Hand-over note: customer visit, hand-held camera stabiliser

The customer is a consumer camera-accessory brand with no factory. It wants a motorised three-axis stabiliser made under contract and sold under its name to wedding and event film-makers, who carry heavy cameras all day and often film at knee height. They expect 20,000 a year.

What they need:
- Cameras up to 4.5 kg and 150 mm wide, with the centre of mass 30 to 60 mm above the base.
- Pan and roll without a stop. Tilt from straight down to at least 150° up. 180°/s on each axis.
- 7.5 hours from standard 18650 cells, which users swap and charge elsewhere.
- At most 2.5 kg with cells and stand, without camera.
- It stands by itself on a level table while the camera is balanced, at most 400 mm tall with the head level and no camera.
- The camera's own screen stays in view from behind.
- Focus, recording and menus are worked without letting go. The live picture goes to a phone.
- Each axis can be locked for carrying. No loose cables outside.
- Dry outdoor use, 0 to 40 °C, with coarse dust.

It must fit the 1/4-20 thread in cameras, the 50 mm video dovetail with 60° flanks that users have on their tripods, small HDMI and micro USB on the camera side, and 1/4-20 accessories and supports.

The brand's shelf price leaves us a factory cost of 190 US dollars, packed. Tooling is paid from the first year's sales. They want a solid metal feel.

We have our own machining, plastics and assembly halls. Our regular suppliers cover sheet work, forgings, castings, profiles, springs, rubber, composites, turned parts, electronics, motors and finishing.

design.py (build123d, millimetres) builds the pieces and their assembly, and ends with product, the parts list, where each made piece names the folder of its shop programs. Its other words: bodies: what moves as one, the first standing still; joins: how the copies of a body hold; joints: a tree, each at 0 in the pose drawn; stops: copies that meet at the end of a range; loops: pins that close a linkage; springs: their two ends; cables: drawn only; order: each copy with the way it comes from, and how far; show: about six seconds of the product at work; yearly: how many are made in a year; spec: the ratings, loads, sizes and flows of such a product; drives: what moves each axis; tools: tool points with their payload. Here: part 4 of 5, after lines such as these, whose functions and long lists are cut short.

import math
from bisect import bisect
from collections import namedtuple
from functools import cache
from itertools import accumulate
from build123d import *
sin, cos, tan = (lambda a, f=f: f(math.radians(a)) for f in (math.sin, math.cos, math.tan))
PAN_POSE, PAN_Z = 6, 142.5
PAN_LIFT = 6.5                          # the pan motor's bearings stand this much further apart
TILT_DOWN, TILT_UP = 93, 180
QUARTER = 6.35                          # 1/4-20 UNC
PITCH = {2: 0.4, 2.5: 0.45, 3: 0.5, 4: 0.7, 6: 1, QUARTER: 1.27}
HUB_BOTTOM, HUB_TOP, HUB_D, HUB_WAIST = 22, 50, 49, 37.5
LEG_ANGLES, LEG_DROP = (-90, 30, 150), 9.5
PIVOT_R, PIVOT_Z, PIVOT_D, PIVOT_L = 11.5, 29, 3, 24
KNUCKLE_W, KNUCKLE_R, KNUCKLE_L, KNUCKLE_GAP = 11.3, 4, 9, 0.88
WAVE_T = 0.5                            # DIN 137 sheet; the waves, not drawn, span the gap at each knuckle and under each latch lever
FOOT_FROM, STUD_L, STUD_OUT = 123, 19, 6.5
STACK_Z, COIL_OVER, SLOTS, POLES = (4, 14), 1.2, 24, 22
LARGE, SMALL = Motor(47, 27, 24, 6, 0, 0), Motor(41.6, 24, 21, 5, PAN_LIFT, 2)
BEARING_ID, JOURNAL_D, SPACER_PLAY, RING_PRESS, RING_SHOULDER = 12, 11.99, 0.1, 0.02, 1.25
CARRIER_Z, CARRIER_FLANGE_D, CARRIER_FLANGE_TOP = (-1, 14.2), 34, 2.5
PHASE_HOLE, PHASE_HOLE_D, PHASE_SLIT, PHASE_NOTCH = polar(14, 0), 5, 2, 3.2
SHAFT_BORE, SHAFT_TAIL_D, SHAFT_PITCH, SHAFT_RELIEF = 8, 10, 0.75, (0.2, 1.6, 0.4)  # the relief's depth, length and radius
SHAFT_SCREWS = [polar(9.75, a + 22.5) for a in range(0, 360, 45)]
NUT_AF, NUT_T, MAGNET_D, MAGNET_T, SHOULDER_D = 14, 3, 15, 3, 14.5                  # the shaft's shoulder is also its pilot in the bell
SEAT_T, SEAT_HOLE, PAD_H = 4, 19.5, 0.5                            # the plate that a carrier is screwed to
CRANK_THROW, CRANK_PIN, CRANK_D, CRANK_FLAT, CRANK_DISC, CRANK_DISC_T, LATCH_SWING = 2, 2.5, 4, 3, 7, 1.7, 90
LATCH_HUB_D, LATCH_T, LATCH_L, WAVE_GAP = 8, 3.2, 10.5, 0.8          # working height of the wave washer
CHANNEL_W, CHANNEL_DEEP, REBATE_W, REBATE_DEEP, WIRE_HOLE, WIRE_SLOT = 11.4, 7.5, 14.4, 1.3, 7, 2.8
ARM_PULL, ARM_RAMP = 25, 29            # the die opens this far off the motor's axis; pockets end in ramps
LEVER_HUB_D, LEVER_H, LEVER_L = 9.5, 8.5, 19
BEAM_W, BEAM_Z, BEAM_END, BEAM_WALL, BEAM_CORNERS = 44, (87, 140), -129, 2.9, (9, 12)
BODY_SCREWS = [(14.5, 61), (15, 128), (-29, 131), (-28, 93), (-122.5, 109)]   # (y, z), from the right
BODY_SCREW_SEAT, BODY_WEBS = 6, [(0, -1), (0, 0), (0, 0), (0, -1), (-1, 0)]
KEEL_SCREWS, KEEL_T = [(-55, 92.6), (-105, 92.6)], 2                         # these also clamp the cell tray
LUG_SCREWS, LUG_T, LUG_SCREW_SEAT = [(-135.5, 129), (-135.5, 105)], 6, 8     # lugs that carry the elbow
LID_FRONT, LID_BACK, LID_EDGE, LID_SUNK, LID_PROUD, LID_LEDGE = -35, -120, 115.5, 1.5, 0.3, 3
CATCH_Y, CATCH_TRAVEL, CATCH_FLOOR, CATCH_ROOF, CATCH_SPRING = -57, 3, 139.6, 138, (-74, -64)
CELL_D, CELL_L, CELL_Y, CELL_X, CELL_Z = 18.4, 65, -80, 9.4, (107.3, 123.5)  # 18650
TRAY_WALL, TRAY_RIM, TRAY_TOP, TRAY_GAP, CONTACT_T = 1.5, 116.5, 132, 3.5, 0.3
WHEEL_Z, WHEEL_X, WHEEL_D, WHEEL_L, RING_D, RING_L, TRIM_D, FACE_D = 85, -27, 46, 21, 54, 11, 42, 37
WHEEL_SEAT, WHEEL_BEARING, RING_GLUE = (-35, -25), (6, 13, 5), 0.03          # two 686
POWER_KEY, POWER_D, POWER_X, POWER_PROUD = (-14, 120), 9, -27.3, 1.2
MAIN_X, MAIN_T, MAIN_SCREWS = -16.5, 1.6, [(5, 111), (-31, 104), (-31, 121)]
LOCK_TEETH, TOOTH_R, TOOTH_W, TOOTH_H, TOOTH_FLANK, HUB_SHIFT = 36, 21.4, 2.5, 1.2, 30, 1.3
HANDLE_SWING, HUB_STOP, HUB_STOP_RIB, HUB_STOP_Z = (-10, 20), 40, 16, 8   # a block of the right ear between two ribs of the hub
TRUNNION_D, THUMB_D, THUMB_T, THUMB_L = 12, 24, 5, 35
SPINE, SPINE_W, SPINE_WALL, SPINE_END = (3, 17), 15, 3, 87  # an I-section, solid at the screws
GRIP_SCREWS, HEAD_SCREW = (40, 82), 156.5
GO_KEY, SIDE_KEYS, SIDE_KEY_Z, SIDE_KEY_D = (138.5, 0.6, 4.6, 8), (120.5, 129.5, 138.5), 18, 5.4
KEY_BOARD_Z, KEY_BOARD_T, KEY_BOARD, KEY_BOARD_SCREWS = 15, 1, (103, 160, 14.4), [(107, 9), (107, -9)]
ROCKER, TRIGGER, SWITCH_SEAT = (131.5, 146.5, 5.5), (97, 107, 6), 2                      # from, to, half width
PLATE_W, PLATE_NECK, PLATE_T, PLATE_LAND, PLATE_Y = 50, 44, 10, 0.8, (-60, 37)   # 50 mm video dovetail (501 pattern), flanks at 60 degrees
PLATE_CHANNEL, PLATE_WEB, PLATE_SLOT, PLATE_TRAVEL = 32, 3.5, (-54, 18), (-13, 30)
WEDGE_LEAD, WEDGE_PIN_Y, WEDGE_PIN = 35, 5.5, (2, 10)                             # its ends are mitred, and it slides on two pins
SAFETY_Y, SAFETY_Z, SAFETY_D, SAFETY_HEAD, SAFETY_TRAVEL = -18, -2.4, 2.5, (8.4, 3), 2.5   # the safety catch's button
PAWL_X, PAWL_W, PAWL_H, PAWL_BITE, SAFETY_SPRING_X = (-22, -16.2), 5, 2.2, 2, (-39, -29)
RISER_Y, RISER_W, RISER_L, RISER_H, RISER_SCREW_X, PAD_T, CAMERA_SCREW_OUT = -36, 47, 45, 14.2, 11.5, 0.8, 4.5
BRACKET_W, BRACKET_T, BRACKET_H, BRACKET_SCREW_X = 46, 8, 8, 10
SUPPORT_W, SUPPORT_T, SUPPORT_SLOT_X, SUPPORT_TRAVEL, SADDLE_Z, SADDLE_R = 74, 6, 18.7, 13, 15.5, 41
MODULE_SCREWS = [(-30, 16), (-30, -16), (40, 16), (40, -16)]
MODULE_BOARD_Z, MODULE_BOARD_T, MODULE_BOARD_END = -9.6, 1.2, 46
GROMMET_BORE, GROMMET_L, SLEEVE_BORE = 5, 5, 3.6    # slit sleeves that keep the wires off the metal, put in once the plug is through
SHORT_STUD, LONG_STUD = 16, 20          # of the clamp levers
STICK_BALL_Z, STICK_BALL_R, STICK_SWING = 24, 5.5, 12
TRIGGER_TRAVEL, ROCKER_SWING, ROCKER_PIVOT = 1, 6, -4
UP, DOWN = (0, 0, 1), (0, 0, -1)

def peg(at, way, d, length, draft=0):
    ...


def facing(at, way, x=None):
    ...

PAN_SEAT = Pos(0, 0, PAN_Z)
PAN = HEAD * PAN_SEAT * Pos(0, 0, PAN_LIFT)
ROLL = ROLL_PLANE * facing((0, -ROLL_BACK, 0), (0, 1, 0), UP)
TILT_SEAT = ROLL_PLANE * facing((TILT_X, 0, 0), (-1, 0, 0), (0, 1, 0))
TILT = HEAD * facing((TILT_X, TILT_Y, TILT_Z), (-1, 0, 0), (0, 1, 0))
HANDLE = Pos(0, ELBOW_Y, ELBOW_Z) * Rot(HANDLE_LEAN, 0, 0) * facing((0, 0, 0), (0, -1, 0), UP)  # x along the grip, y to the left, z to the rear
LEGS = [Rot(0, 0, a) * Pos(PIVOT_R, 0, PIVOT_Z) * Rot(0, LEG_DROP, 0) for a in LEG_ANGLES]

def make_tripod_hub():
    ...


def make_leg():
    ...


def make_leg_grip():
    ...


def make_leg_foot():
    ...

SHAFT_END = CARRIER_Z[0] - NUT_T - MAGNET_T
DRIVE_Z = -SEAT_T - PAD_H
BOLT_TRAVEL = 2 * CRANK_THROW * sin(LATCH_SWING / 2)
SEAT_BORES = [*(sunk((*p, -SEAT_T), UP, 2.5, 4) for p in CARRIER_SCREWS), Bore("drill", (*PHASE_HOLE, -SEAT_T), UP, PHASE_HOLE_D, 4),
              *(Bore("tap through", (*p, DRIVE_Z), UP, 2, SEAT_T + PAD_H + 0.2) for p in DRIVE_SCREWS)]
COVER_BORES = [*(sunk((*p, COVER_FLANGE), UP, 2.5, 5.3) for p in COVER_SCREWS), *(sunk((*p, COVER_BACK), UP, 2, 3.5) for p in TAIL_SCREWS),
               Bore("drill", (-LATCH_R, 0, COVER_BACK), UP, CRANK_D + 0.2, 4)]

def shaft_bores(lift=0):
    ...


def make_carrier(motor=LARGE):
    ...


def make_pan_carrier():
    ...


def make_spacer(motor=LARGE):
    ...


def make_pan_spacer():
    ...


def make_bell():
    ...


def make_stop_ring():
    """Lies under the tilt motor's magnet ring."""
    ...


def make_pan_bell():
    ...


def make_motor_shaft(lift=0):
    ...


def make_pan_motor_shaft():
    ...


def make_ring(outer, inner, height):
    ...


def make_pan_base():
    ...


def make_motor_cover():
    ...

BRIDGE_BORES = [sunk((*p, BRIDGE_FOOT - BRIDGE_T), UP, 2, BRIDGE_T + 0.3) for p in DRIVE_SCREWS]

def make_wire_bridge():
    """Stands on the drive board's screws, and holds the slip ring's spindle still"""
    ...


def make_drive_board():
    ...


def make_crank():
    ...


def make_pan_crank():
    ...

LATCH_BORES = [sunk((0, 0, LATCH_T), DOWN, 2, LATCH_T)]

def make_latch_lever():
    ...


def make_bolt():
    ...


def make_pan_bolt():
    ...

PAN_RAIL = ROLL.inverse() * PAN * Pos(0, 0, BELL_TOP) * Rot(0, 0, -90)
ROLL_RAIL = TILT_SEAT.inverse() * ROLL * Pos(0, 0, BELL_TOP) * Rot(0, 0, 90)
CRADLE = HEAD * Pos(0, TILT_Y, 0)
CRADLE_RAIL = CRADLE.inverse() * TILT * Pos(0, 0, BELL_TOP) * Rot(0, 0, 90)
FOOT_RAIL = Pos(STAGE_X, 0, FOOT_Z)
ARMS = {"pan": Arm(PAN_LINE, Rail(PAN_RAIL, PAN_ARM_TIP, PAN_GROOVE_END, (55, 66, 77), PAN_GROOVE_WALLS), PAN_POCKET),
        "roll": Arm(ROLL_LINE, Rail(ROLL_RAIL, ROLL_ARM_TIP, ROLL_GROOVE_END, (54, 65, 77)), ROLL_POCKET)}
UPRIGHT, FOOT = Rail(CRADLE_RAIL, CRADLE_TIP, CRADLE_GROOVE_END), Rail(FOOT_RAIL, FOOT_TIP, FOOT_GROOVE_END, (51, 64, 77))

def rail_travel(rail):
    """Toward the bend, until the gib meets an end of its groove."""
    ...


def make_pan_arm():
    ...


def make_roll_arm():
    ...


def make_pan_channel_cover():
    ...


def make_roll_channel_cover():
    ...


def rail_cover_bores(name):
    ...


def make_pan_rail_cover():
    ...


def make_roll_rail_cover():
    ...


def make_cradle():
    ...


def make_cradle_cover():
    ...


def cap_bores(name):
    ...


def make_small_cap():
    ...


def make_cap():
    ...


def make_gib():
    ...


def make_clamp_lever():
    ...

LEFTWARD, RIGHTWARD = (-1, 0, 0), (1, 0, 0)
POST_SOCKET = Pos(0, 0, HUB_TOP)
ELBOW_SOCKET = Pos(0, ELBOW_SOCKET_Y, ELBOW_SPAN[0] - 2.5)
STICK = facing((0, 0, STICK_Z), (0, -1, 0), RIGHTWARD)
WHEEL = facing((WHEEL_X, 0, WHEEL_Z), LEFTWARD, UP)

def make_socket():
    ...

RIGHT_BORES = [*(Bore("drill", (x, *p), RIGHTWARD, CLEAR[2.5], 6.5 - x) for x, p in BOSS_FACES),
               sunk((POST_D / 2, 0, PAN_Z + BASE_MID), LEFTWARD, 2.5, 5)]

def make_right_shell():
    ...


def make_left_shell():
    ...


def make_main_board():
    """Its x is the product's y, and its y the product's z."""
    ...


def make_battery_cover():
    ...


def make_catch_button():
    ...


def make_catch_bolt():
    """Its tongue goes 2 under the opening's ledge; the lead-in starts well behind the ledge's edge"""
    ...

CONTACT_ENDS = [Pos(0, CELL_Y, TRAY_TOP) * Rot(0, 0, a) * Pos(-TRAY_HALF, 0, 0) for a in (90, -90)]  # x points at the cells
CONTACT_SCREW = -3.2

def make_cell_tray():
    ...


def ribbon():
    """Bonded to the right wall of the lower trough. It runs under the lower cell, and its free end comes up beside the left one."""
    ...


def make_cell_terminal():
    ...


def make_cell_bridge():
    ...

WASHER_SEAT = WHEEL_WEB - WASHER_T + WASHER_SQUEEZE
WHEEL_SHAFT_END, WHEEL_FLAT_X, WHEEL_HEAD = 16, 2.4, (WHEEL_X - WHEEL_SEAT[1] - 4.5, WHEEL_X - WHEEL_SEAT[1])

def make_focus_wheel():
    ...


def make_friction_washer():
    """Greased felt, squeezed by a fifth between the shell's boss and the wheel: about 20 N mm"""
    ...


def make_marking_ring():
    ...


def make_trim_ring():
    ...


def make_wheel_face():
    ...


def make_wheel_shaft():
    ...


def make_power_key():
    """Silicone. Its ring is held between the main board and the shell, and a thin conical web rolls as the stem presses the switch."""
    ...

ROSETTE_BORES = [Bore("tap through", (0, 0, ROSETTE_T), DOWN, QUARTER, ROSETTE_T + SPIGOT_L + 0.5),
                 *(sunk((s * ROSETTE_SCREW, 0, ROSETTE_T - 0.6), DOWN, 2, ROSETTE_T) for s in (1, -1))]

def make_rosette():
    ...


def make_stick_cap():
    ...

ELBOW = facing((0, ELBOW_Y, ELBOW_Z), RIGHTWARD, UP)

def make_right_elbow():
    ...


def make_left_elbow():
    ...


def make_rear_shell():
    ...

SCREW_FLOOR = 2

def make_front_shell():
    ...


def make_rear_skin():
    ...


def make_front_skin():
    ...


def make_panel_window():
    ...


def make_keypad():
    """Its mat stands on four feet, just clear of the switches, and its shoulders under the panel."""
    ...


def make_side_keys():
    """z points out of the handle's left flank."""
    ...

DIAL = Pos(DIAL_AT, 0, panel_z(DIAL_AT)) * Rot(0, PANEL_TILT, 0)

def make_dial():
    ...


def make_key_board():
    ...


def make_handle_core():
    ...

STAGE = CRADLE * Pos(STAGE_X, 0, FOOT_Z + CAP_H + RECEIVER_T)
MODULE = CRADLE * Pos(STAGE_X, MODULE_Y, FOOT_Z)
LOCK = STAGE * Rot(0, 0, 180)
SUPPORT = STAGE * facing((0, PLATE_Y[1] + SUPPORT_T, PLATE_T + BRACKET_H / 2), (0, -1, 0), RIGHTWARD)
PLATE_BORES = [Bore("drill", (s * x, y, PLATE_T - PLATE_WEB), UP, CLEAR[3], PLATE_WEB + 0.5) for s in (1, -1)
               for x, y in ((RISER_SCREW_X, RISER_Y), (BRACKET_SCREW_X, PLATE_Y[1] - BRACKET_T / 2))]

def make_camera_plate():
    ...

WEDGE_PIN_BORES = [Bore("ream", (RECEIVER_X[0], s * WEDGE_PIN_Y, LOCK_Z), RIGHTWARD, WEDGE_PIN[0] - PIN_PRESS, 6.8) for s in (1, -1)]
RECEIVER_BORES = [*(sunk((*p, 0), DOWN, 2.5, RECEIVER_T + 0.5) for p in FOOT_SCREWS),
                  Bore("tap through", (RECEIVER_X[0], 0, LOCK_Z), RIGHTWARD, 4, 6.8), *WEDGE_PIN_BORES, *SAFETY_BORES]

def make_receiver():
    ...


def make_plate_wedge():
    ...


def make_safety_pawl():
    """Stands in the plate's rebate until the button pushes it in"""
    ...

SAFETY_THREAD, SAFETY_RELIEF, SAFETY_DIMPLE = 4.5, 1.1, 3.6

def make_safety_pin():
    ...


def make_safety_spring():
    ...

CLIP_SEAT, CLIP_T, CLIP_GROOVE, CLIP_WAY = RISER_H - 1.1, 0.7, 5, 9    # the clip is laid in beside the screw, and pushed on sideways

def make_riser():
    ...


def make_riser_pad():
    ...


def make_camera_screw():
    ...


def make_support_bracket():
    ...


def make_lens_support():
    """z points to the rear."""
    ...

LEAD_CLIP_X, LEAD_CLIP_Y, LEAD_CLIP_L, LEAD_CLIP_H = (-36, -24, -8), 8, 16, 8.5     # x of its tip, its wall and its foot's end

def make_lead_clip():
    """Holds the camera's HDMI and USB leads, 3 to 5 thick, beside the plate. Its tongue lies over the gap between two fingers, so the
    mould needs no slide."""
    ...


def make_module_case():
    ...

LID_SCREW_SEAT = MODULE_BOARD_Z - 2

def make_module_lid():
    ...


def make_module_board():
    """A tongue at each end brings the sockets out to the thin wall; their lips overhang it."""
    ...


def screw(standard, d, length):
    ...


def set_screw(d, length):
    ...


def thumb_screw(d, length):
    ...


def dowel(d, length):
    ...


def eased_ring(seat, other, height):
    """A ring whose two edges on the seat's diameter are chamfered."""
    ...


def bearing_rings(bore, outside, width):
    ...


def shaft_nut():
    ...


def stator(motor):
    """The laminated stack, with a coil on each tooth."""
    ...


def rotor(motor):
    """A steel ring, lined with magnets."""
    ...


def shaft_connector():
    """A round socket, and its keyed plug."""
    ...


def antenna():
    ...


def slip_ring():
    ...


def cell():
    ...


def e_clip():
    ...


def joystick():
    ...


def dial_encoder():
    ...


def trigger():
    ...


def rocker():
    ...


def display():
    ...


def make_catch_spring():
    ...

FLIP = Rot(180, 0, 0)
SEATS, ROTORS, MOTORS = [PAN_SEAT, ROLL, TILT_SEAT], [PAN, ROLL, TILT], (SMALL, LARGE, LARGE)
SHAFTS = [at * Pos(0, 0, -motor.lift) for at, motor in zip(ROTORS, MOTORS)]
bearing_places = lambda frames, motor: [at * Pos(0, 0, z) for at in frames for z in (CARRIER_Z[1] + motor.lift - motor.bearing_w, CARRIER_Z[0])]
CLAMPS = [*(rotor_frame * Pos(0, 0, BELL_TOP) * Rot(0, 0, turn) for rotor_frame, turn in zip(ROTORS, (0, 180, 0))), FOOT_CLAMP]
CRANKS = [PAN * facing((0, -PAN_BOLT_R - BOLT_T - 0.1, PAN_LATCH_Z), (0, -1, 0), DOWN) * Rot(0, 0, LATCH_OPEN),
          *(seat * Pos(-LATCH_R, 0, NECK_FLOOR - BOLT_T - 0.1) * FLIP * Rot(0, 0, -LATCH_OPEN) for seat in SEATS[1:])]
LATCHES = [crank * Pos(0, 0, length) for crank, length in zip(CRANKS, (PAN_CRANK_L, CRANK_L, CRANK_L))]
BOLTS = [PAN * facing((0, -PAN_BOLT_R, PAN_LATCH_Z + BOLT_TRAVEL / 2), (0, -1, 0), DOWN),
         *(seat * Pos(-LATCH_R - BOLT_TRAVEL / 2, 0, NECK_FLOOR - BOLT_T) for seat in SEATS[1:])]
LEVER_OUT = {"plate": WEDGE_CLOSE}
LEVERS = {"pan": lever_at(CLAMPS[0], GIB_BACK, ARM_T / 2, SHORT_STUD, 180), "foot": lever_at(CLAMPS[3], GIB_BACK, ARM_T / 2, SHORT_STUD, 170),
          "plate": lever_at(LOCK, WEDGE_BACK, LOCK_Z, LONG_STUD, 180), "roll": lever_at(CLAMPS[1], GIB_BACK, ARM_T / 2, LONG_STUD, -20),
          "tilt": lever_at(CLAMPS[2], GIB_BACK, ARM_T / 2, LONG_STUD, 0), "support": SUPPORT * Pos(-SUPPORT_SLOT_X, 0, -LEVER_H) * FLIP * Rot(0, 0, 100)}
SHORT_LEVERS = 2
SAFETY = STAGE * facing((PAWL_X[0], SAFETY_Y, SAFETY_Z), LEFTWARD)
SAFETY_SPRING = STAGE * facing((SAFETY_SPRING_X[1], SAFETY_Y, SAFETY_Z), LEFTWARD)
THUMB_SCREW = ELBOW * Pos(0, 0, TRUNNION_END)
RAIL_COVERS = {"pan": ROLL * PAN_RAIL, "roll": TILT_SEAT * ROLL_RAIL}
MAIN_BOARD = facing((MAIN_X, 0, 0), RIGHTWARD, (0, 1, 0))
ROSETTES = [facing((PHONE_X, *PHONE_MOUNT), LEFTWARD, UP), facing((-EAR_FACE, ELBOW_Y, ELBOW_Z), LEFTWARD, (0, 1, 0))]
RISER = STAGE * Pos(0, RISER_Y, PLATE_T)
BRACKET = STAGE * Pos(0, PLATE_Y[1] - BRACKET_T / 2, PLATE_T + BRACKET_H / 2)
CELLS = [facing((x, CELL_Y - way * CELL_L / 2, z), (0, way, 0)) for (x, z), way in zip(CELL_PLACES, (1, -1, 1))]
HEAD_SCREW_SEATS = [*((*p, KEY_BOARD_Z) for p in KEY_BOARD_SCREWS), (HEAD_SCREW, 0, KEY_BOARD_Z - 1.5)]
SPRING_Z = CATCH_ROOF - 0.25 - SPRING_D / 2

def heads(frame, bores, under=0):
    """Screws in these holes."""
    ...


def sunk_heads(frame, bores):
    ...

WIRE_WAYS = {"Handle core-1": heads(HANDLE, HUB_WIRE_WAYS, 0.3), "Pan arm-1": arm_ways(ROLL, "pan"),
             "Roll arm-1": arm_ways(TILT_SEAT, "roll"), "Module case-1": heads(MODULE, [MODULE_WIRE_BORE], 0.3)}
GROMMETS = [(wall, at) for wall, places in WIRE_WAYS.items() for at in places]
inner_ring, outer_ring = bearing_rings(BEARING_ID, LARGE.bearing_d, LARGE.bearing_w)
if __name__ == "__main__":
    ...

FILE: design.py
    pan_inner, pan_outer = bearing_rings(BEARING_ID, SMALL.bearing_d, SMALL.bearing_w)
    wheel_inner, wheel_outer = bearing_rings(*WHEEL_BEARING)
    capsule, spindle = slip_ring()
    shaft_socket, shaft_plug = shaft_connector()
    stick_case, stick = joystick()
    encoder_case, encoder_shaft = dial_encoder()
    trigger_case, trigger_key = trigger()
    rocker_case, rocker_key = rocker()
    leg, leg_grip, leg_foot, socket, rosette = make_leg(), make_leg_grip(), make_leg_foot(), make_socket(), make_rosette()
    carrier, bell, shaft, spacer = make_carrier(), make_bell(), make_motor_shaft(), make_spacer()
    cover, bridge, drive_board = make_motor_cover(), make_wire_bridge(), make_drive_board()
    crank, bolt, latch_lever = make_crank(), make_bolt(), make_latch_lever()
    cap, small_cap, gib, lever = make_cap(), make_small_cap(), make_gib(), make_clamp_lever()
    terminal, cell_bridge, battery = make_cell_terminal(), make_cell_bridge(), cell()
    big_stator, big_rotor, nut, magnet = stator(LARGE), rotor(LARGE), shaft_nut(), eased_ring(SHAFT_TAIL_D, MAGNET_D, MAGNET_T)
    wave_washer, leg_pin = make_ring(9, 4.3, WAVE_T), dowel(PIVOT_D, PIVOT_L)
    screw, set_screw = cache(screw), cache(set_screw)
    assembly = Compound(children=[
        Pos() * make_tripod_hub(),  # Tripod hub-1
        Pos(0, 0, HUB_TOP + STUD_OUT) * set_screw(QUARTER, STUD_L),  # Tripod stud-1
        *[at * leg for at in LEGS],  # Leg
        *[at * leg_grip for at in LEGS],  # Leg grip
        *[at * leg_foot for at in LEGS],  # Leg foot
        *[at * facing((0, -PIVOT_L / 2, 0), (0, 1, 0)) * leg_pin for at in LEGS],  # Leg pin
        *[at * facing((0, s * KNUCKLE_W / 2, 0), (0, s, 0)) * make_ring(7, 3.2, WAVE_T) for at in LEGS for s in (1, -1)],  # Leg washer

        Pos() * make_left_shell(),  # Left shell-1
        Pos() * make_right_shell(),  # Right shell-1
        *[facing((BODY_SCREW_SEAT, *p), RIGHTWARD) * screw("ISO4762", 2.5, 12) for p in BODY_SCREWS + KEEL_SCREWS],  # Body screw
        *[at * socket for at in (POST_SOCKET, ELBOW_SOCKET)],  # Socket
        *[at * rosette for at in ROSETTES],  # Rosette
        *[at * screw("ISO10642", 2, 6) for mount in ROSETTES for at in sunk_heads(mount, ROSETTE_BORES)],  # Rosette screw
        MAIN_BOARD * make_main_board(),  # Main board-1
        *[MAIN_BOARD * Pos(*p, MAIN_T) * screw("ISO7045", 2, 4) for p in MAIN_SCREWS],  # Main board screw
        facing((MAIN_X, *POWER_KEY), LEFTWARD) * make_power_key(),  # Power key-1
        STICK * stick_case,  # Joystick case-1
        STICK * stick,  # Joystick stick-1
        STICK * make_stick_cap(),  # Stick cap-1
        *[facing((x, 0, WHEEL_Z), RIGHTWARD) * wheel_outer for x in (WHEEL_SEAT[0], WHEEL_SEAT[1] - WHEEL_BEARING[2])],  # Wheel outer ring
        *[facing((x, 0, WHEEL_Z), RIGHTWARD) * wheel_inner for x in (WHEEL_SEAT[0], WHEEL_SEAT[1] - WHEEL_BEARING[2])],  # Wheel inner ring
        WHEEL * make_wheel_shaft(),  # Wheel shaft-1
        WHEEL * Pos(0, 0, WHEEL_HEAD[0] - 2.5) * peg((0, 0, 0), UP, 6, 2.5),  # Wheel magnet-1
        WHEEL * Pos(0, 0, WASHER_SEAT) * make_friction_washer(),  # Friction washer-1
        WHEEL * make_focus_wheel(),  # Focus wheel-1
        WHEEL * make_marking_ring(),  # Marking ring-1
        WHEEL * make_trim_ring(),  # Trim ring-1
        WHEEL * make_wheel_face(),  # Wheel face-1
        WHEEL * Pos(0, 0, WHEEL_SHAFT_END + 1.5) * screw("ISO7380", 3, 6),  # Wheel screw-1
        Pos() * make_cell_tray(),  # Cell tray-1
        *[end * terminal for end in CONTACT_ENDS],  # Cell terminal
        *[end * cell_bridge for end in CONTACT_ENDS],  # Cell bridge
        *[end * Pos(CONTACT_SCREW, y, CONTACT_T) * screw("TAPPING", 2.2, 6.5) for end in CONTACT_ENDS for y in (CELL_X, -CELL_X)],  # Contact screw
        Pos(0, CELL_Y, 0) * ribbon(),  # Cell ribbon-1
        *[at * battery for at in CELLS],  # Cell
        Pos() * make_battery_cover(),  # Battery cover-1
        Pos() * make_catch_button(),  # Catch button-1
        Pos() * make_catch_bolt(),  # Catch bolt-1
        facing((0, CATCH_SPRING[0], SPRING_Z), (0, 1, 0)) * make_catch_spring(),  # Catch spring-1

        Pos() * make_left_elbow(),  # Left elbow-1
        Pos() * make_right_elbow(),  # Right elbow-1
        *[facing((LUG_SCREW_SEAT, *p), RIGHTWARD) * screw("ISO4762", 4, 20) for p in LUG_SCREWS],  # Lug screw
        THUMB_SCREW * thumb_screw(6, THUMB_L),  # Elbow screw-1
        HANDLE * make_handle_core(),  # Handle core-1
        HANDLE * make_rear_shell(),  # Rear shell-1
        HANDLE * make_front_shell(),  # Front shell-1
        HANDLE * make_rear_skin(),  # Rear skin-1
        HANDLE * make_front_skin(),  # Front skin-1
        *[HANDLE * facing((x, 0, SPINE[0] - SCREW_FLOOR), DOWN) * screw("TAPPING", 2.9, 22) for x in GRIP_SCREWS],  # Grip screw
        HANDLE * make_panel_window(),  # Panel window-1
        HANDLE * make_keypad(),  # Keypad-1
        HANDLE * facing((0, KEY_BOARD[2], SIDE_KEY_Z), (0, 1, 0), RIGHTWARD) * make_side_keys(),  # Side keys-1
        HANDLE * Pos(0, 0, KEY_BOARD_Z) * make_key_board(),  # Key board-1
        *[HANDLE * facing(p, DOWN) * screw("TAPPING", 2.2, 6.5) for p in HEAD_SCREW_SEATS],  # Key board screw
        HANDLE * display(),  # Display-1
        HANDLE * DIAL * encoder_case,  # Dial encoder case-1
        HANDLE * DIAL * encoder_shaft,  # Dial encoder shaft-1
        HANDLE * DIAL * make_dial(),  # Dial-1
        HANDLE * trigger_case,  # Trigger case-1
        HANDLE * trigger_key,  # Trigger key-1
        HANDLE * rocker_case,  # Zoom rocker case-1
        HANDLE * rocker_key,  # Zoom rocker key-1

        PAN_SEAT * make_pan_base(),  # Pan base-1
        *[at * screw("ISO10642", 2.5, 6) for at in sunk_heads(Pos(), RIGHT_BORES)],  # Base screw
        PAN_SEAT * make_pan_carrier(),  # Pan carrier-1
        *[seat * carrier for seat in SEATS[1:]],  # Carrier
        *[at * screw("ISO10642", 2.5, 6) for seat in SEATS for at in sunk_heads(seat, SEAT_BORES)],  # Carrier screw
        *[seat * Pos(*PHASE_HOLE, -SEAT_T) * make_ring(PHASE_HOLE_D, SLEEVE_BORE, SEAT_T + CARRIER_Z[0]) for seat in SEATS],  # Lead grommet
        PAN_SEAT * Pos(0, 0, PAN_LIFT) * stator(SMALL),  # Pan stator-1
        PAN * rotor(SMALL),  # Pan rotor-1
        *[seat * big_stator for seat in SEATS[1:]],  # Stator
        *[at * big_rotor for at in ROTORS[1:]],  # Rotor
        *[at * pan_outer for at in bearing_places(SEATS[:1], SMALL)],  # Pan outer ring
        *[at * pan_inner for at in bearing_places(SHAFTS[:1], SMALL)],  # Pan inner ring
        *[at * outer_ring for at in bearing_places(SEATS[1:], LARGE)],  # Outer ring
        *[at * inner_ring for at in bearing_places(SHAFTS[1:], LARGE)],  # Inner ring
        SHAFTS[0] * Pos(0, 0, CARRIER_Z[0] + SMALL.bearing_w) * make_pan_spacer(),  # Pan spacer-1
        *[at * Pos(0, 0, CARRIER_Z[0] + LARGE.bearing_w) * spacer for at in SHAFTS[1:]],  # Spacer
        PAN * make_pan_bell(),  # Pan bell-1
        *[at * bell for at in ROTORS[1:]],  # Bell
        TILT * make_stop_ring(),  # Stop ring-1
        SHAFTS[0] * make_pan_motor_shaft(),  # Pan motor shaft-1
        *[at * shaft for at in SHAFTS[1:]],  # Motor shaft
        *[at * screw("ISO10642", 2, 5) for frame in ROTORS for at in sunk_heads(frame, shaft_bores())],  # Shaft screw
        *[at * Pos(0, 0, CARRIER_Z[0] - NUT_T) * nut for at in SHAFTS],  # Shaft nut
        *[at * Pos(0, 0, SHAFT_END) * magnet for at in SHAFTS],  # Encoder magnet
        *[at * capsule for at in SHAFTS[:2]],  # Slip ring capsule
        *[seat * spindle for seat in SEATS[:2]],  # Slip ring spindle
        *[at * shaft_socket for at in ROTORS],  # Shaft socket
        *[at * shaft_plug for at in ROTORS],  # Shaft plug
        *[seat * Pos(0, 0, DRIVE_Z) * FLIP * drive_board for seat in SEATS],  # Drive board
        *[seat * bridge for seat in SEATS],  # Wire bridge
        *[at * screw("ISO10642", 2, 5) for seat in SEATS for at in sunk_heads(seat, BRIDGE_BORES)],  # Drive board screw
        *[seat * cover for seat in SEATS[1:]],  # Motor cover
        *[at * screw("ISO10642", 2.5, 8) for seat in SEATS[1:] for at in sunk_heads(seat, COVER_BORES[:3])],  # Cover screw
        *[at * screw("ISO10642", 2, 6) for seat in SEATS[1:] for at in sunk_heads(seat, COVER_BORES[3:])],  # Tail screw

        CRANKS[0] * make_pan_crank(),  # Pan crank-1
        BOLTS[0] * make_pan_bolt(),  # Pan bolt-1
        *[at * crank for at in CRANKS[1:]],  # Crank
        *[at * bolt for at in BOLTS[1:]],  # Bolt
        *[at * Pos(0, 0, -WAVE_GAP) * wave_washer for at in LATCHES],  # Wave washer
        *[at * latch_lever for at in LATCHES],  # Latch lever
        *[at * screw("ISO10642", 2, 5) for latch in LATCHES for at in sunk_heads(latch, LATCH_BORES)],  # Latch screw

        ROLL * make_pan_arm(),  # Pan arm-1
        ROLL * make_pan_channel_cover(),  # Pan channel cover-1
        RAIL_COVERS["pan"] * make_pan_rail_cover(),  # Pan rail cover-1
        TILT_SEAT * make_roll_arm(),  # Roll arm-1
        TILT_SEAT * make_roll_channel_cover(),  # Roll channel cover-1
        RAIL_COVERS["roll"] * make_roll_rail_cover(),  # Roll rail cover-1
        *[at * screw("ISO10642", 2, 5) for at in sunk_heads(RAIL_COVERS["roll"], rail_cover_bores("roll"))],  # Rail screw
        CRADLE * make_cradle(),  # Cradle-1
        CRADLE * make_cradle_cover(),  # Cradle cover-1
        *[at * small_cap for at in (CLAMPS[0], CLAMPS[3])],  # Small cap
        *[at * cap for at in CLAMPS[1:3]],  # Cap
        *[at * gib for at in CLAMPS],  # Gib
        *[at * screw("ISO10642", 2.5, 18) for clamp, size in zip(CLAMPS, ("small", "large", "large")) for at in sunk_heads(clamp, cap_bores(size))],  # Cap screw
        *[at * Pos(0, 0, LEVER_OUT.get(name, 0) - LEVER_H) * lever for name, at in LEVERS.items()],  # Clamp lever
        *[at * set_screw(4, SHORT_STUD) for at in list(LEVERS.values())[:SHORT_LEVERS]],  # Short stud
        *[at * set_screw(4, LONG_STUD) for at in list(LEVERS.values())[SHORT_LEVERS:]],  # Long stud

        *[at * FLIP * make_ring(WIRE_HOLE + 0.3, GROMMET_BORE, GROMMET_L) for _, at in GROMMETS],  # Grommet

        MODULE * make_module_case(),  # Module case-1
        MODULE * Pos(0, 0, MODULE_BOARD_Z) * make_module_board(),  # Module board-1
        MODULE * make_module_lid(),  # Module lid-1
        MODULE * antenna(),  # Antenna-1
        *[MODULE * facing((*p, LID_SCREW_SEAT), DOWN) * screw("ISO7045", 2, 6) for p in MODULE_SCREWS],  # Module screw
        STAGE * make_receiver(),  # Receiver-1
        *[at * screw("ISO10642", 2.5, 25) for at in sunk_heads(STAGE, RECEIVER_BORES)],  # Foot screw
        LOCK * make_plate_wedge(),  # Plate wedge-1
        *[at * FLIP * dowel(*WEDGE_PIN) for at in heads(STAGE, WEDGE_PIN_BORES)],  # Wedge pin
        STAGE * Pos(0, SAFETY_Y, 0) * make_safety_pawl(),  # Safety pawl-1
        SAFETY * make_safety_pin(),  # Safety pin-1
        SAFETY_SPRING * make_safety_spring(),  # Safety spring-1
        STAGE * make_camera_plate(),  # Camera plate-1
        RISER * make_riser(),  # Riser-1
        RISER * Pos(0, 0, RISER_H) * make_riser_pad(),  # Riser pad-1
        RISER * Pos(0, 0, -PLATE_WEB) * make_camera_screw(),  # Camera screw-1
        RISER * Pos(0, 0, CLIP_SEAT) * e_clip(),  # Camera screw clip-1
        *[at * screw("ISO7380", 3, 8) for at in heads(STAGE, PLATE_BORES)],  # Plate screw
        BRACKET * make_support_bracket(),  # Support bracket-1
        SUPPORT * Pos(SUPPORT_SLOT_X, 0, 0) * dowel(4, SUPPORT_T + BRACKET_T),  # Support pin-1
        SUPPORT * make_lens_support(),  # Lens support-1
        STAGE * Pos(0, LEAD_CLIP_Y, PLATE_T) * make_lead_clip(),  # Lead clip-1
    ])


# ---- The product
def spot(frame, x=0, y=0, z=0):
    return [round(v, 3) for v in (frame * Pos(x, y, z)).position]

def way(frame, x=0, y=0, z=0):
    return [round(v, 6) for v in (frame * Pos(x, y, z)).position - frame.position]


def copies(name, count=1, group=0):
    """The names of a group of copies."""
    return [f"{name}-{group * count + k + 1}" for k in range(count)]


def one(*names):
    return [f"{name}-1" for name in names]


def made(material, finish, *names, **more):
    return {name: {"folder": name.lower().replace(" ", "_"), "material": material, "finish": finish, **more} for name in names}


def bought(what, *names, **more):
    return {name: {"bought": what, **more} for name in names}


def thread(male, d, start, end, pitch=None):
    return {"threads": [{"male": male, "d": d, "pitch": pitch or PITCH[d], "from": list(start), "to": list(end)}]}


# The windings have 3.1 ohm, so that 3 A still flow after 1.8 V are lost in cells, wires and bridge. The slots' copper gives 0.078 N m
# for the root of a watt (pan: 0.06): the rated torque takes 10 to 11 W and warms the winding by 60 K, the peak takes 28 W
TORQUES = [(0.2, 0.3), (0.25, 0.4), (0.25, 0.4)]    # rated and peak
PAN_MOTOR, MOTOR = (f"frameless outer-rotor gimbal motor {motor.rotor_d} x {STACK_Z[1] - STACK_Z[0] + motor.longer}, {SLOTS} slots, {POLES} poles, 12 V, "
                    f"3.1 ohm, {peak} N m peak at 3 A, {rated} N m continuous" for motor, (rated, peak) in zip((SMALL, LARGE), TORQUES))
BLACK, PLASTIC, RUBBER, BRIGHT = "#242426 paint", "#242426 plastic", "#1a1a1a rubber", "stainless steel"
PIECES = {
    **made("aluminium A380", BLACK, "Tripod hub", "Leg", "Left shell", "Right shell", "Left elbow", "Right elbow",
           "Handle core", "Focus wheel", "Pan base", "Pan bell", "Bell", "Motor cover",
           "Pan arm", "Roll arm", "Cradle", "Small cap", "Cap", "Module case", "Riser", "Lens support"),
    **made("aluminium A380", "aluminium", "Pan carrier", "Carrier"),
    **made("zinc", BLACK, "Rosette", "Clamp lever"), **made("zinc", "#b4202c paint", "Latch lever"),
    **made("zinc", "zinc", "Pan crank", "Crank", "Pan bolt", "Bolt", "Stop ring"),
    **made("aluminium 6063-T6", "#202022 anodised aluminium", "Camera plate", "Plate wedge", "Support bracket", "Gib", "Receiver"),
    **made("aluminium 6063-T6", "#202022 anodised aluminium", "Safety pawl", **thread(False, 2, (PAWL_X[0], 0, SAFETY_Z), (PAWL_X[1], 0, SAFETY_Z))),
    **made("aluminium 6061-T6", "#c01826 anodised aluminium", "Trim ring"), **made("aluminium 5052-H32", BLACK, "Pan channel cover", "Roll channel cover"),
    **made("alloy steel 42CrMo4", "nickel", "Pan motor shaft", "Motor shaft"),
    **made("stainless steel 303", "stainless steel", "Pan spacer", "Spacer", "Socket", "Wheel shaft", "Camera screw"),
    **made("stainless steel 303", "stainless steel", "Safety pin", **thread(True, 2, (0, 0, -SAFETY_THREAD), (0, 0, -SAFETY_RELIEF))),
    **made("PC-ABS", PLASTIC, "Battery cover", "Catch button", "Catch bolt", "Cell tray", "Rear shell", "Front shell",
           "Wheel face", "Stick cap", "Dial", "Module lid", "Wire bridge", "Pan rail cover", "Roll rail cover", "Cradle cover", "Lead clip"),
    **made("ABS", "#e2ece2 plastic", "Marking ring"), **made("PC", "#303034 plastic", "Panel window"), **made("felt", "grey felt", "Friction washer"),
    **made("TPE", RUBBER, "Leg grip", "Leg foot", "Rear skin", "Front skin"),
    **made("silicone", RUBBER, "Keypad", "Side keys", "Power key"), **made("rubber", RUBBER, "Riser pad"),
    **made("phosphor bronze", "nickel", "Cell terminal", "Cell bridge", flexible=True), **made("stainless steel 304", "stainless steel", "Catch spring", "Safety spring"),
    **made("FR4", "green", "Main board", "Drive board", "Key board", "Module board"),
    **bought(PAN_MOTOR, "Pan stator", material="steel", finish="copper", grams=45),
    **bought(PAN_MOTOR, "Pan rotor", material="steel", finish="steel", grams=27),
    **bought(MOTOR, "Stator", material="steel", finish="copper", grams=52), **bought(MOTOR, "Rotor", material="steel", finish="steel", grams=26),
    **{name: {"bought": f"angular-contact ball bearing {size} AC 2RZ, {BEARING_ID} x {motor.bearing_d} x {motor.bearing_w}, 25 degrees",
              "material": "bearing steel 100Cr6", "finish": "steel", "grams": grams}
       for name, size, motor, grams in (("Outer ring", 71901, LARGE, 7), ("Inner ring", 71901, LARGE, 4),
                                        ("Pan outer ring", 71801, SMALL, 4), ("Pan inner ring", 71801, SMALL, 2))},
    **bought("BEARING 686", "Wheel outer ring", "Wheel inner ring"),
    **bought("panel nut M12 x 0.75, 14 across flats, 3 thick", "Shaft nut", material="brass", finish="nickel", grams=1.4,
             **thread(False, BEARING_ID, (0, 0, 0), (0, 0, NUT_T), SHAFT_PITCH)),
    **bought("ring magnet 15 x 10 x 3, magnetised across, neodymium", "Encoder magnet", material="neodymium", finish="nickel", grams=2.2),
    **bought("disc magnet 6 x 2.5, magnetised across, neodymium", "Wheel magnet", material="neodymium", finish="nickel", grams=0.5),
    **{name: {"bought": "capsule slip ring 7.9 x 11, 5 ways of 2 A, leads AWG 28", "material": "plastic", "finish": PLASTIC, "grams": grams}
       for name, grams in (("Slip ring capsule", 1), ("Slip ring spindle", 0.3))},
    **bought("round keyed plug and socket 7.9 x 8, 5 ways of 2 A", "Shaft socket", "Shaft plug", material="plastic", finish=PLASTIC, grams=0.3),
    **bought("film antenna 2.4 GHz 30 x 10, self-adhesive, with U.FL lead", "Antenna", material="plastic", finish=PLASTIC, grams=0.3),
    **bought("CELL 18650", "Cell"), **bought("polyester ribbon 10 x 0.15", "Cell ribbon", material="fabric", finish="black fabric", grams=0.1, flexible=True),
    **bought("slit rubber grommet sleeve for a 7 mm hole", "Grommet", material="rubber", finish=RUBBER, grams=0.1),
    **bought("slit silicone grommet sleeve for a 5 mm hole", "Lead grommet", material="silicone", finish=RUBBER, grams=0.05),
    **bought("thumb joystick 15 mm, two Hall axes, 3.3 V, self-centring", "Joystick case", "Joystick stick", material="plastic", finish=PLASTIC, grams=2),
    **bought("flat rotary encoder 13 mm, 24 detents, push switch", "Dial encoder case", "Dial encoder shaft", material="plastic", finish=PLASTIC, grams=0.6),
    **bought("momentary push switch 12 x 10, 50 mA, spring return", "Trigger case", "Trigger key", material="plastic", finish=PLASTIC, grams=0.8),
    **bought("momentary rocker switch 15 x 11, two ways, 50 mA, spring return", "Zoom rocker case",
             "Zoom rocker key", material="plastic", finish=PLASTIC, grams=1),
    **bought("OLED display 17 x 8 on its holder, I2C, 3.3 V", "Display", material="glass", finish="#101014 plastic", grams=1),
    **bought("set screw 1/4-20 x 3/4", "Tripod stud", material="steel", finish="stainless steel", grams=4, **thread(True, QUARTER, (0, 0, 0), (0, 0, -STUD_L))),
    **bought("ISO10642 M2x5", "Shaft screw", finish="blackened steel"),     # class 10.9
    **bought("ISO10642 M2x5", "Latch screw", "Drive board screw", "Rail screw", finish=BRIGHT),
    **bought("ISO10642 M2x6", "Rosette screw", "Tail screw", finish=BRIGHT),
    **bought("ISO10642 M2.5x6", "Base screw", "Carrier screw"), **bought("ISO10642 M2.5x8", "Cover screw", finish=BRIGHT),
    **bought("ISO10642 M2.5x18", "Cap screw"), **bought("ISO10642 M2.5x25", "Foot screw"),
    **bought("ISO4762 M2.5x12", "Body screw"), **bought("ISO4762 M4x20", "Lug screw"),
    **bought("ISO7045 M2x4", "Main board screw"), **bought("ISO7045 M2x6", "Module screw"),
    **bought("ISO7380 M3x6", "Wheel screw"), **bought("ISO7380 M3x8", "Plate screw"),
    **bought(f"knurled thumb screw DIN 653 M6x{THUMB_L}", "Elbow screw", material="steel", finish="blackened steel", grams=25,
             **thread(True, 6, (0, 0, 0), (0, 0, -THUMB_L))),
    **bought("TAPPING 2.2x6.5", "Contact screw", "Key board screw"), **bought("TAPPING 2.9x22", "Grip screw"),
    **bought(f"ISO4026 M4x{SHORT_STUD}", "Short stud", finish=BRIGHT), **bought(f"ISO4026 M4x{LONG_STUD}", "Long stud", finish=BRIGHT),
    **bought("DIN137 M4", "Wave washer"), **bought("DIN137 M3", "Leg washer"), **bought("DIN6799 5", "Camera screw clip"),
    **bought("ISO2338 3x24", "Leg pin"), **bought("ISO2338 4x14", "Support pin"), **bought("ISO2338 2x10", "Wedge pin"),
}

AXES = ("pan", "roll", "tilt")
GROMMETS_OF = {wall: [f"Grommet-{k}" for k, (own, _) in enumerate(GROMMETS, 1) if own == wall] for wall in WIRE_WAYS}
BEARERS = ("frame", "pan arm", "roll arm")      # the bodies that carry the stators


def of_axis(name, k):
    """The pan motor has a piece of its own under these names."""
    return f"Pan {name.lower()}-1" if k == 0 else f"{name}-{k}"


def rings(name, k):
    """The upper and the lower one of an axis."""
    return copies(f"Pan {name.lower()}", 2) if k == 0 else copies(name, 2, k - 1)


def shaft_screws(k):
    return copies("Shaft screw", len(SHAFT_SCREWS), k)


def stator_side(k):
    cover = [f"Motor cover-{k}", *copies("Cover screw", 3, k - 1), *copies("Tail screw", 4, k - 1)] if k else []
    return [of_axis("Carrier", k), of_axis("Stator", k), *rings("Outer ring", k), *copies("Carrier screw", 4, k),
            f"Lead grommet-{k + 1}", f"Drive board-{k + 1}", f"Wire bridge-{k + 1}",
            *copies("Drive board screw", 2, k), *cover]


def rotor_side(k):
    return [*(of_axis(name, k) for name in ("Bell", "Rotor", "Motor shaft", "Spacer")), *rings("Inner ring", k),
            *shaft_screws(k), *copies("Cap screw", 4, k), CAP_NAMES[k],
            *(f"{name}-{k + 1}" for name in ("Shaft nut", "Encoder magnet", "Shaft socket", "Shaft plug", "Gib"))]


CAP_NAMES = ("Small cap-1", "Cap-1", "Cap-2", "Small cap-2")
LEVER_NAMES = {name: [f"Clamp lever-{k + 1}", f"Short stud-{k + 1}" if k < SHORT_LEVERS else f"Long stud-{k + 1 - SHORT_LEVERS}"]
               for k, name in enumerate(LEVERS)}
BODIES = {
    "frame": one("Left shell", "Right shell", "Tripod hub"),
    **{f"leg {k}": [f"Leg-{k}", f"Leg grip-{k}", f"Leg foot-{k}"] for k in (1, 2, 3)},
    "focus wheel": [*one("Focus wheel", "Marking ring", "Trim ring", "Wheel face", "Wheel shaft", "Wheel magnet", "Wheel screw"),
                    *copies("Wheel inner ring", 2)],
    "joystick": one("Joystick stick", "Stick cap"),
    "battery cover": one("Battery cover", "Catch spring"), "catch": one("Catch button", "Catch bolt"),
    "handle": [*one("Handle core", "Rear shell", "Front shell", "Rear skin", "Front skin", "Panel window", "Keypad", "Side keys",
                    "Key board", "Display", "Dial encoder case", "Trigger case", "Zoom rocker case"),
               *copies("Grip screw", 2), *copies("Key board screw", 3), *GROMMETS_OF["Handle core-1"]],
    "handle lock": one("Elbow screw"),
    "dial": one("Dial", "Dial encoder shaft"), "trigger": one("Trigger key"), "zoom rocker": one("Zoom rocker key"),
    "pan": [*rotor_side(0), "Slip ring capsule-1", "Wave washer-1"],
    "pan arm": [*one("Pan arm", "Pan channel cover", "Pan rail cover"), *stator_side(1),
                "Slip ring spindle-2", "Wave washer-2", *GROMMETS_OF["Pan arm-1"]],
    "roll": [*rotor_side(1), "Slip ring capsule-2"],
    "roll arm": [*one("Roll arm", "Roll channel cover", "Roll rail cover", "Rail screw"), *stator_side(2), "Wave washer-3", *GROMMETS_OF["Roll arm-1"]],
    "tilt": [*rotor_side(2), "Stop ring-1"],
    "cradle": one("Cradle", "Cradle cover"),
    "stage": [*one("Receiver", "Plate wedge", "Safety spring", "Module case", "Module board", "Module lid", "Antenna"), CAP_NAMES[3], "Gib-4",
              *copies("Wedge pin", 2), *copies("Foot screw", 4), *copies("Module screw", 4), *GROMMETS_OF["Module case-1"]],
    "safety catch": one("Safety pawl", "Safety pin"),
    "plate": [*one("Camera plate", "Riser", "Riser pad", "Support bracket", "Support pin", "Lead clip"), *copies("Plate screw", 4)],
    "camera screw": one("Camera screw", "Camera screw clip"), "lens support": one("Lens support"),
    **{f"{name} lever": names for name, names in LEVER_NAMES.items()},
    **{f"{name} latch": [of_axis("Crank", k), f"Latch lever-{k + 1}", f"Latch screw-{k + 1}"] for k, name in enumerate(AXES)},
    **{f"{name} bolt": [of_axis("Bolt", k)] for k, name in enumerate(AXES)},
}

# Glue on a thread is threadlocker; the fixed screws in metal have it too. The channels' covers are bonded with epoxy, and a lead can be
# drawn through under them. The cradle's and the rails' covers lie on adhesive tape, and peel off
JOINS = [
    ["Tripod stud-1", "Tripod hub-1", "glue"],
    *([f"{name}-{k}", f"Leg-{k}", "glue"] for k in (1, 2, 3) for name in ("Leg grip", "Leg foot")),
    *([pin, "Tripod hub-1", "press"] for pin in copies("Leg pin", 3)),
    ["Socket-1", "Left shell-1", "glue"], ["Socket-2", "Left elbow-1", "glue"], ["Joystick case-1", "Left shell-1", "glue"],
    *([f"Wheel outer ring-{k}", "Left shell-1", "glue"] for k in (1, 2)),
    *([name, "Focus wheel-1", "glue"] for name in one("Marking ring", "Trim ring", "Wheel face")),
    *([*one(a, b), "glue"]
      for a, b in (("Wheel magnet", "Wheel shaft"), ("Friction washer", "Left shell"), ("Stick cap", "Joystick stick"), ("Catch button", "Catch bolt"),
                   ("Cell ribbon", "Cell tray"), ("Rear skin", "Rear shell"), ("Front skin", "Front shell"), ("Panel window", "Rear shell"),
                   ("Dial encoder case", "Rear shell"), ("Dial", "Dial encoder shaft"), ("Trigger case", "Front shell"), ("Zoom rocker case", "Front shell"),
                   ("Pan channel cover", "Pan arm"), ("Roll channel cover", "Roll arm"), ("Pan rail cover", "Pan arm"), ("Roll rail cover", "Roll arm"),
                   ("Cradle cover", "Cradle"), ("Riser pad", "Riser"), ("Safety pin", "Safety pawl"), ("Antenna", "Module lid"), ("Lead clip", "Camera plate"))),
    ["Display-1", "Key board-1", "solder"], ["Camera screw clip-1", "Camera screw-1", "snap"], ["Support pin-1", "Support bracket-1", "press"],
    ["Stop ring-1", "Bell-2", "glue"], *([pin, "Receiver-1", "press"] for pin in copies("Wedge pin", 2)),
    *([*names, "glue"] for names in LEVER_NAMES.values()),
    *([name, wall, "glue" if wall == "Handle core-1" else "press"] for wall, names in GROMMETS_OF.items() for name in names),
    *(join for k in range(3) for join in (
        [of_axis("Stator", k), of_axis("Carrier", k), "glue"], [of_axis("Rotor", k), of_axis("Bell", k), "glue"],
        *([f"{name}-{k + 1}", of_axis("Motor shaft", k), "glue"] for name in ("Encoder magnet", "Shaft nut", "Shaft socket")),
        *([ring, of_axis("Carrier", k), "press"] for ring in rings("Outer ring", k)))),
    *(join for k in (1, 2)
      for join in ([f"Slip ring capsule-{k}", of_axis("Motor shaft", k - 1), "glue"], [f"Slip ring spindle-{k}", f"Wire bridge-{k}", "glue"])),
]


def joint(name, kind, on, frame, axis, span=None, moves=None, **more):
    return {"name": name, "type": kind, "on": on, "moves": moves or name, "at": spot(frame),
            "axis": way(frame, *axis), **({"range": list(span)} if span else {}), **more}


ALONG = (1, 0, 0)
LOOSEN = {**dict.fromkeys(LEVERS, 120), "plate": 360}    # enough to free each slide; the levers can be unscrewed further
RAILS = {"pan": ("pan", "pan arm", ROLL * PAN_RAIL, rail_travel(ARMS["pan"].rail), ["Gib-1", "Pan arm-1"]),
         "roll": ("roll", "roll arm", TILT_SEAT * ROLL_RAIL, rail_travel(ARMS["roll"].rail), ["Gib-2", "Roll arm-1"]),
         "tilt": ("tilt", "cradle", CRADLE * CRADLE_RAIL, rail_travel(UPRIGHT), ["Gib-3", "Cradle-1"]),
         "foot": ("cradle", "stage", CRADLE * FOOT_RAIL * Rot(0, 0, 180), rail_travel(FOOT), ["Gib-4", "Cradle-1"]),
         "plate": ("stage", "plate", STAGE * Rot(0, 0, 90), PLATE_TRAVEL, ["Plate wedge-1", "Camera plate-1"]),
         "support": ("plate", "lens support", SUPPORT * Rot(0, 0, 90), (-SUPPORT_TRAVEL, 0), ["Clamp lever-6", "Lens support-1"])}
LEVER_BEARERS = {"pan": "pan", "roll": "roll", "tilt": "tilt", "foot": "stage", "plate": "stage", "support": "plate"}
COVER_PIVOT, COVER_SWING = Pos(0, LID_BACK - 5.7, BEAM_Z[1] + LID_PROUD), 26
LATCH_BEARERS = ("pan", "pan arm", "roll arm")
UNLOCK = 540
JOINTS = [
    # Set out for a wide camera, as here, the roll arm would meet the pan clamp 60 degrees down, and the controller keeps it within 45.
    # For a narrow camera the arm is slid in and the stage the other way: the load stays in balance, and the axis goes all round
    joint("roll", "hinge", "pan arm", ROLL, UP, after={"roll lever": LOOSEN["roll"], "roll slide": -30, "foot lever": LOOSEN["foot"], "foot slide": -36}),
    joint("pan", "hinge", "frame", PAN, UP), joint("tilt", "hinge", "roll arm", TILT, DOWN, (-TILT_DOWN, TILT_UP)),
    *(joint(f"{name} slide", "slide", on, frame, ALONG, span, moves, holds_by=pair, after={f"{name} lever": LOOSEN[name]})
      for name, (on, moves, frame, span, pair) in RAILS.items()),
    *(joint(f"{name} lever", "screw", LEVER_BEARERS[name], frame, UP, (0, LOOSEN[name]), pitch=PITCH[4]) for name, frame in LEVERS.items()),
    *(joint(f"{name} latch", "hinge", LATCH_BEARERS[k], CRANKS[k], UP if k else DOWN, (0, LATCH_SWING),
            holds_by=[f"Wave washer-{k + 1}", f"Latch lever-{k + 1}"], **({} if k else {"after": {"pan": -PAN_POSE}})) for k, name in enumerate(AXES)),
    *(joint(f"{name} bolt", "slide", LATCH_BEARERS[k], BOLTS[k], ALONG, (0, BOLT_TRAVEL)) for k, name in enumerate(AXES)),
    *(joint(f"leg {k + 1}", "hinge", "frame", frame, (0, 1, 0), (0, 90 - LEG_DROP), holds_by=[f"Leg washer-{2 * k + 1}", f"Leg-{k + 1}"], lifted=True)
      for k, frame in enumerate(LEGS)),
    # The handle locks at every 10 degrees
    joint("handle", "turn-slide", "frame", ELBOW, UP, range={"turn": list(HANDLE_SWING), "slide": [0, HUB_SHIFT]}, holds_by=one("Handle core", "Left elbow"),
          after={"handle lock": UNLOCK, "handle.slide": HUB_SHIFT}),
    joint("handle lock", "screw", "frame", THUMB_SCREW, UP, (0, UNLOCK), pitch=PITCH[6]),
    joint("safety catch", "slide", "stage", SAFETY, DOWN, (0, SAFETY_TRAVEL)),
    joint("focus wheel", "hinge", "frame", WHEEL, UP, holds_by=one("Friction washer", "Focus wheel")), joint("camera screw", "hinge", "plate", RISER, UP),
    # The cover swings up on its rear edge until its hook is clear, and is then lifted away
    joint("battery cover", "turn-slide", "frame", COVER_PIVOT, UP, about=list(ALONG), range={"turn": [0, COVER_SWING], "slide": [0, 30]}, comes_out=True,
          holds_by=one("Catch bolt", "Left shell"), after={"pan": 90, "catch": CATCH_TRAVEL, "battery cover.turn": COVER_SWING}),
    joint("catch", "slide", "battery cover", Pos(0, CATCH_Y, CATCH_FLOOR), (0, -1, 0), (0, CATCH_TRAVEL)),
    joint("joystick", "ball", "frame", STICK * Pos(0, 0, STICK_BALL_Z), UP, (-STICK_SWING, STICK_SWING), holds_by=one("Joystick case", "Joystick stick")),
    joint("dial", "hinge", "handle", HANDLE * DIAL, UP),
    joint("trigger", "slide", "handle", HANDLE * Pos(sum(TRIGGER[:2]) / 2, 0, 0), UP, (0, TRIGGER_TRAVEL), holds_by=one("Trigger case", "Trigger key")),
    joint("zoom rocker", "hinge", "handle", HANDLE * Pos(sum(ROCKER[:2]) / 2, 0, ROCKER_PIVOT), (0, 1, 0),
          (-ROCKER_SWING, ROCKER_SWING), holds_by=one("Zoom rocker case", "Zoom rocker key")),
]
LOOPS = [{"between": [f"{name} bolt", f"{name} latch"], "type": "slot", "at": spot(CRANKS[k], CRANK_THROW, 0, -1),
          "axis": way(CRANKS[k], z=1), "along": way(BOLTS[k], y=1)} for k, name in enumerate(AXES)]


# ---- Order of assembly
def put(names, frame=None, direction=UP, travel=40):
    return {"put": [names] if isinstance(names, str) else names, **({"from": way(frame, *direction), "travel": travel} if frame is not None else {})}


def group(name, frame, direction, travel, first, *steps):
    return [{"group": name, "steps": [put(first), *steps]}, put(f"@{name}", frame, direction, travel)]


WORLD = Pos()


def grommet_steps(wall):
    return [put(f"Grommet-{k}", at, UP, 12) for k, (own, at) in enumerate(GROMMETS, 1) if own == wall]


def latch_steps(k):
    return [put(f"{name}-{k + 1}", CRANKS[k], UP, 12) for name in ("Wave washer", "Latch lever", "Latch screw")]


def motor_steps(k):
    """A motor is built aside, then screwed to its seat; its board goes on behind it.
    The slip ring is soldered to the shaft's socket on the bench, way for way, and both go in from the flange, their lead and plug first."""
    at, n = SEATS[k], k + 1
    upper, lower = (list(pair) for pair in zip(rings("Outer ring", k), rings("Inner ring", k)))
    latch = [put("Pan crank-1", CRANKS[0], DOWN, 14), put("Pan bolt-1", BOLTS[0], DOWN, 8), *latch_steps(0)] if k == 0 else []
    bell = group(f"{AXES[k]} bell", at, UP, 50, of_axis("Bell", k), *latch, put(of_axis("Rotor", k), at, DOWN),
                 put(of_axis("Motor shaft", k), at, UP, 45), put(shaft_screws(k), at, UP, 10))
    socket = f"Shaft socket-{n}"
    last = ([put([f"Slip ring capsule-{n}", f"Slip ring spindle-{n}", socket], at, UP)] if k < 2
            else [put("Stop ring-1", at, DOWN, 25), put(socket, at, UP, 15)])
    return [*group(f"{AXES[k]} motor", at, UP, 20, of_axis("Carrier", k), put(upper, at, UP), put(of_axis("Stator", k), at, UP), *bell,
                   *(put(names, at, DOWN) for names in (of_axis("Spacer", k), lower, f"Shaft nut-{n}", f"Encoder magnet-{n}")), *last),
            put(copies("Carrier screw", 4, k), at, DOWN, 15), *(put(f"{name}-{n}", at, DOWN, 20) for name in ("Lead grommet", "Drive board", "Wire bridge")),
            put(copies("Drive board screw", 2, k), at, DOWN, 15)]


def plug_step(k):
    """The lead of the next arm is plugged into the shaft, and its slack is fed back under the rail as the arm is laid on."""
    return put(f"Shaft plug-{k + 1}", ROTORS[k], UP, 10)


def arm_steps(k):
    """An arm is finished aside: its lead is laid before the covers, and plugged into the drive board before the motor's cover."""
    at, name = SEATS[k], AXES[k - 1].title()
    arm, covers = f"{name} arm", [put(f"{name} channel cover-1", at, (sin(ARM_PULL), 0, cos(ARM_PULL)), 20),
                                  *(put(piece, ROTORS[k - 1], DOWN, 10) for piece in [f"{name} rail cover-1", *copies("Rail screw", k - 1)])]
    return group(arm.lower(), ROTORS[k - 1], UP, 30, f"{arm}-1", *grommet_steps(f"{arm}-1"), *covers, *motor_steps(k),
                 put(f"Bolt-{k}", at, DOWN, 20), put(f"Crank-{k}", at, DOWN, 20), put(f"Motor cover-{k}", at, DOWN, 20),
                 put(copies("Cover screw", 3, k - 1) + copies("Tail screw", 4, k - 1), at, DOWN, 15), *latch_steps(k))


def lever_steps(name):
    lever, stud = LEVER_NAMES[name]
    return group(f"{name} lever", LEVERS[name], UP, 15, lever, put(stud, LEVERS[name], UP, 22))


def clamp_steps(k):
    return [put(f"Gib-{k + 1}", CLAMPS[k], ALONG, 15), put(CAP_NAMES[k], CLAMPS[k], UP, 18),
            *([put(copies("Cap screw", 4, k), CLAMPS[k], UP, 20)] if k < 3 else [])]


def leg_steps(n):
    at = LEGS[n - 1]
    washers = [put(f"Leg washer-{2 * n - 1}", at, AHEAD, 10), put(f"Leg washer-{2 * n}", at, BACK, 10)]
    leg = group(f"leg {n}", at, ALONG, 25, f"Leg-{n}", put(f"Leg grip-{n}", at, UP, 10), put(f"Leg foot-{n}", at, DOWN, 10), *washers)
    return [*leg, put(f"Leg pin-{n}", at, AHEAD, 30)]


BACK, AHEAD = (0, -1, 0), (0, 1, 0)
ORDER = [
    put("Left shell-1"),
    *(put([f"Wheel outer ring-{k}", f"Wheel inner ring-{k}"], WORLD, RIGHTWARD) for k in (1, 2)),
    *group("wheel shaft", WORLD, RIGHTWARD, 50, "Wheel shaft-1", put("Wheel magnet-1", WORLD, RIGHTWARD, 10)),
    *(put(name, WORLD, LEFTWARD, 30) for name in one("Friction washer", "Marking ring", "Focus wheel", "Wheel screw", "Trim ring", "Wheel face", "Rosette")),
    put(copies("Rosette screw", 2), WORLD, LEFTWARD, 10),
    *(put(name, WORLD, RIGHTWARD) for name in one("Power key", "Main board")),
    put(copies("Main board screw", 3), WORLD, RIGHTWARD), put("Socket-1", WORLD, RIGHTWARD),
    put(one("Joystick case", "Joystick stick"), WORLD, RIGHTWARD), put("Stick cap-1", WORLD, BACK, 10),
    *group("tray", WORLD, RIGHTWARD, 45, "Cell tray-1", put(copies("Cell terminal", 2) + copies("Cell bridge", 2), WORLD, UP, 30),
           put(copies("Contact screw", 4), WORLD, UP, 10), put("Cell ribbon-1", WORLD, UP, 35)),
    *group("pan unit", WORLD, RIGHTWARD, 50, "Pan base-1", *motor_steps(0)),
    *group("left elbow", WORLD, LEFTWARD, 30, "Left elbow-1", put("Rosette-2", WORLD, LEFTWARD, 10), put(copies("Rosette screw", 2, 1), WORLD, LEFTWARD, 10),
           put("Socket-2", WORLD, RIGHTWARD, 30)),
    *group("handle", WORLD, RIGHTWARD, 50, "Rear shell-1", put(one("Rear skin", "Panel window"), HANDLE, UP, 25),
           put(one("Dial encoder case", "Dial encoder shaft"), HANDLE * DIAL, UP, 15), put("Dial-1", HANDLE * DIAL, UP, 10),
           put("Keypad-1", HANDLE, DOWN, 30), {"put": ["Side keys-1"], "path": [way(HANDLE, y=-7.5), way(HANDLE, z=-20)]},
           *group("key board", HANDLE, DOWN, 25, "Key board-1", put("Display-1", HANDLE, UP, 10)), put(copies("Key board screw", 2), HANDLE, DOWN, 15),
           *group("core", HANDLE, DOWN, 50, "Handle core-1", *grommet_steps("Handle core-1")),
           *group("front shell", HANDLE, DOWN, 45, "Front shell-1",
                  put(one("Trigger case", "Trigger key"), HANDLE, UP, 25), put(one("Zoom rocker case", "Zoom rocker key"), HANDLE, UP, 32)),
           put([*copies("Grip screw", 2), "Key board screw-3"], HANDLE, DOWN), put("Front skin-1", HANDLE, DOWN, 25)),
    # The handle's lead is plugged into the main board while the body is still open
    put("Right shell-1", WORLD, RIGHTWARD), put([*copies("Body screw", len(BODY_SCREWS + KEEL_SCREWS)), "Base screw-1"], WORLD, RIGHTWARD),
    put("Right elbow-1", WORLD, RIGHTWARD, 30), put([*copies("Lug screw", 2), "Elbow screw-1"], WORLD, RIGHTWARD, 50),
    put("Cell-2", WORLD, UP, 45), put(["Cell-1", "Cell-3"], WORLD, UP, 30),
    {"put": ["Catch bolt-1"], "path": [[0, -CATCH_TRAVEL, 0], [0, 0, 15]]}, put("Catch spring-1", WORLD, UP, 30),
    {"put": ["Battery cover-1"], "turn": {"at": spot(COVER_PIVOT), "axis": list(ALONG), "angle": COVER_SWING}, "from": list(UP), "travel": 30},
    put("Catch button-1", WORLD, UP, 30),
    *group("tripod", WORLD, DOWN, 15, "Tripod hub-1", put("Tripod stud-1", WORLD, UP, 20), *leg_steps(1), *leg_steps(2), *leg_steps(3)),
    plug_step(0), *arm_steps(1), *clamp_steps(0), *lever_steps("pan"),
    plug_step(1), *arm_steps(2), *clamp_steps(1), *lever_steps("roll"), plug_step(2),
    # The cradle's lead goes through the open case, and is plugged into the board before the lid goes on
    *group("cradle", TILT, UP, 30, "Cradle-1", put("Cradle cover-1", CRADLE, (sin(45), 0, -cos(45)), 15),
           *group("module case", MODULE, DOWN, 20, "Module case-1", *grommet_steps("Module case-1")), *clamp_steps(3),
           *group("receiver", STAGE, UP, 15, "Receiver-1", put("Plate wedge-1", STAGE, UP, 15), put(copies("Wedge pin", 2), STAGE, LEFTWARD, 15),
                  put("Safety pawl-1", STAGE, UP, 15), *(put(name, STAGE, LEFTWARD, 25) for name in one("Safety spring", "Safety pin"))),
           put(copies("Foot screw", 4), STAGE, UP, 30), put("Module board-1", MODULE, DOWN, 15),
           *group("module lid", MODULE, DOWN, 15, "Module lid-1", put("Antenna-1", MODULE, UP, 15)), put(copies("Module screw", 4), MODULE, DOWN, 15),
           *lever_steps("foot"), *lever_steps("plate")),
    *clamp_steps(2), *lever_steps("tilt"),
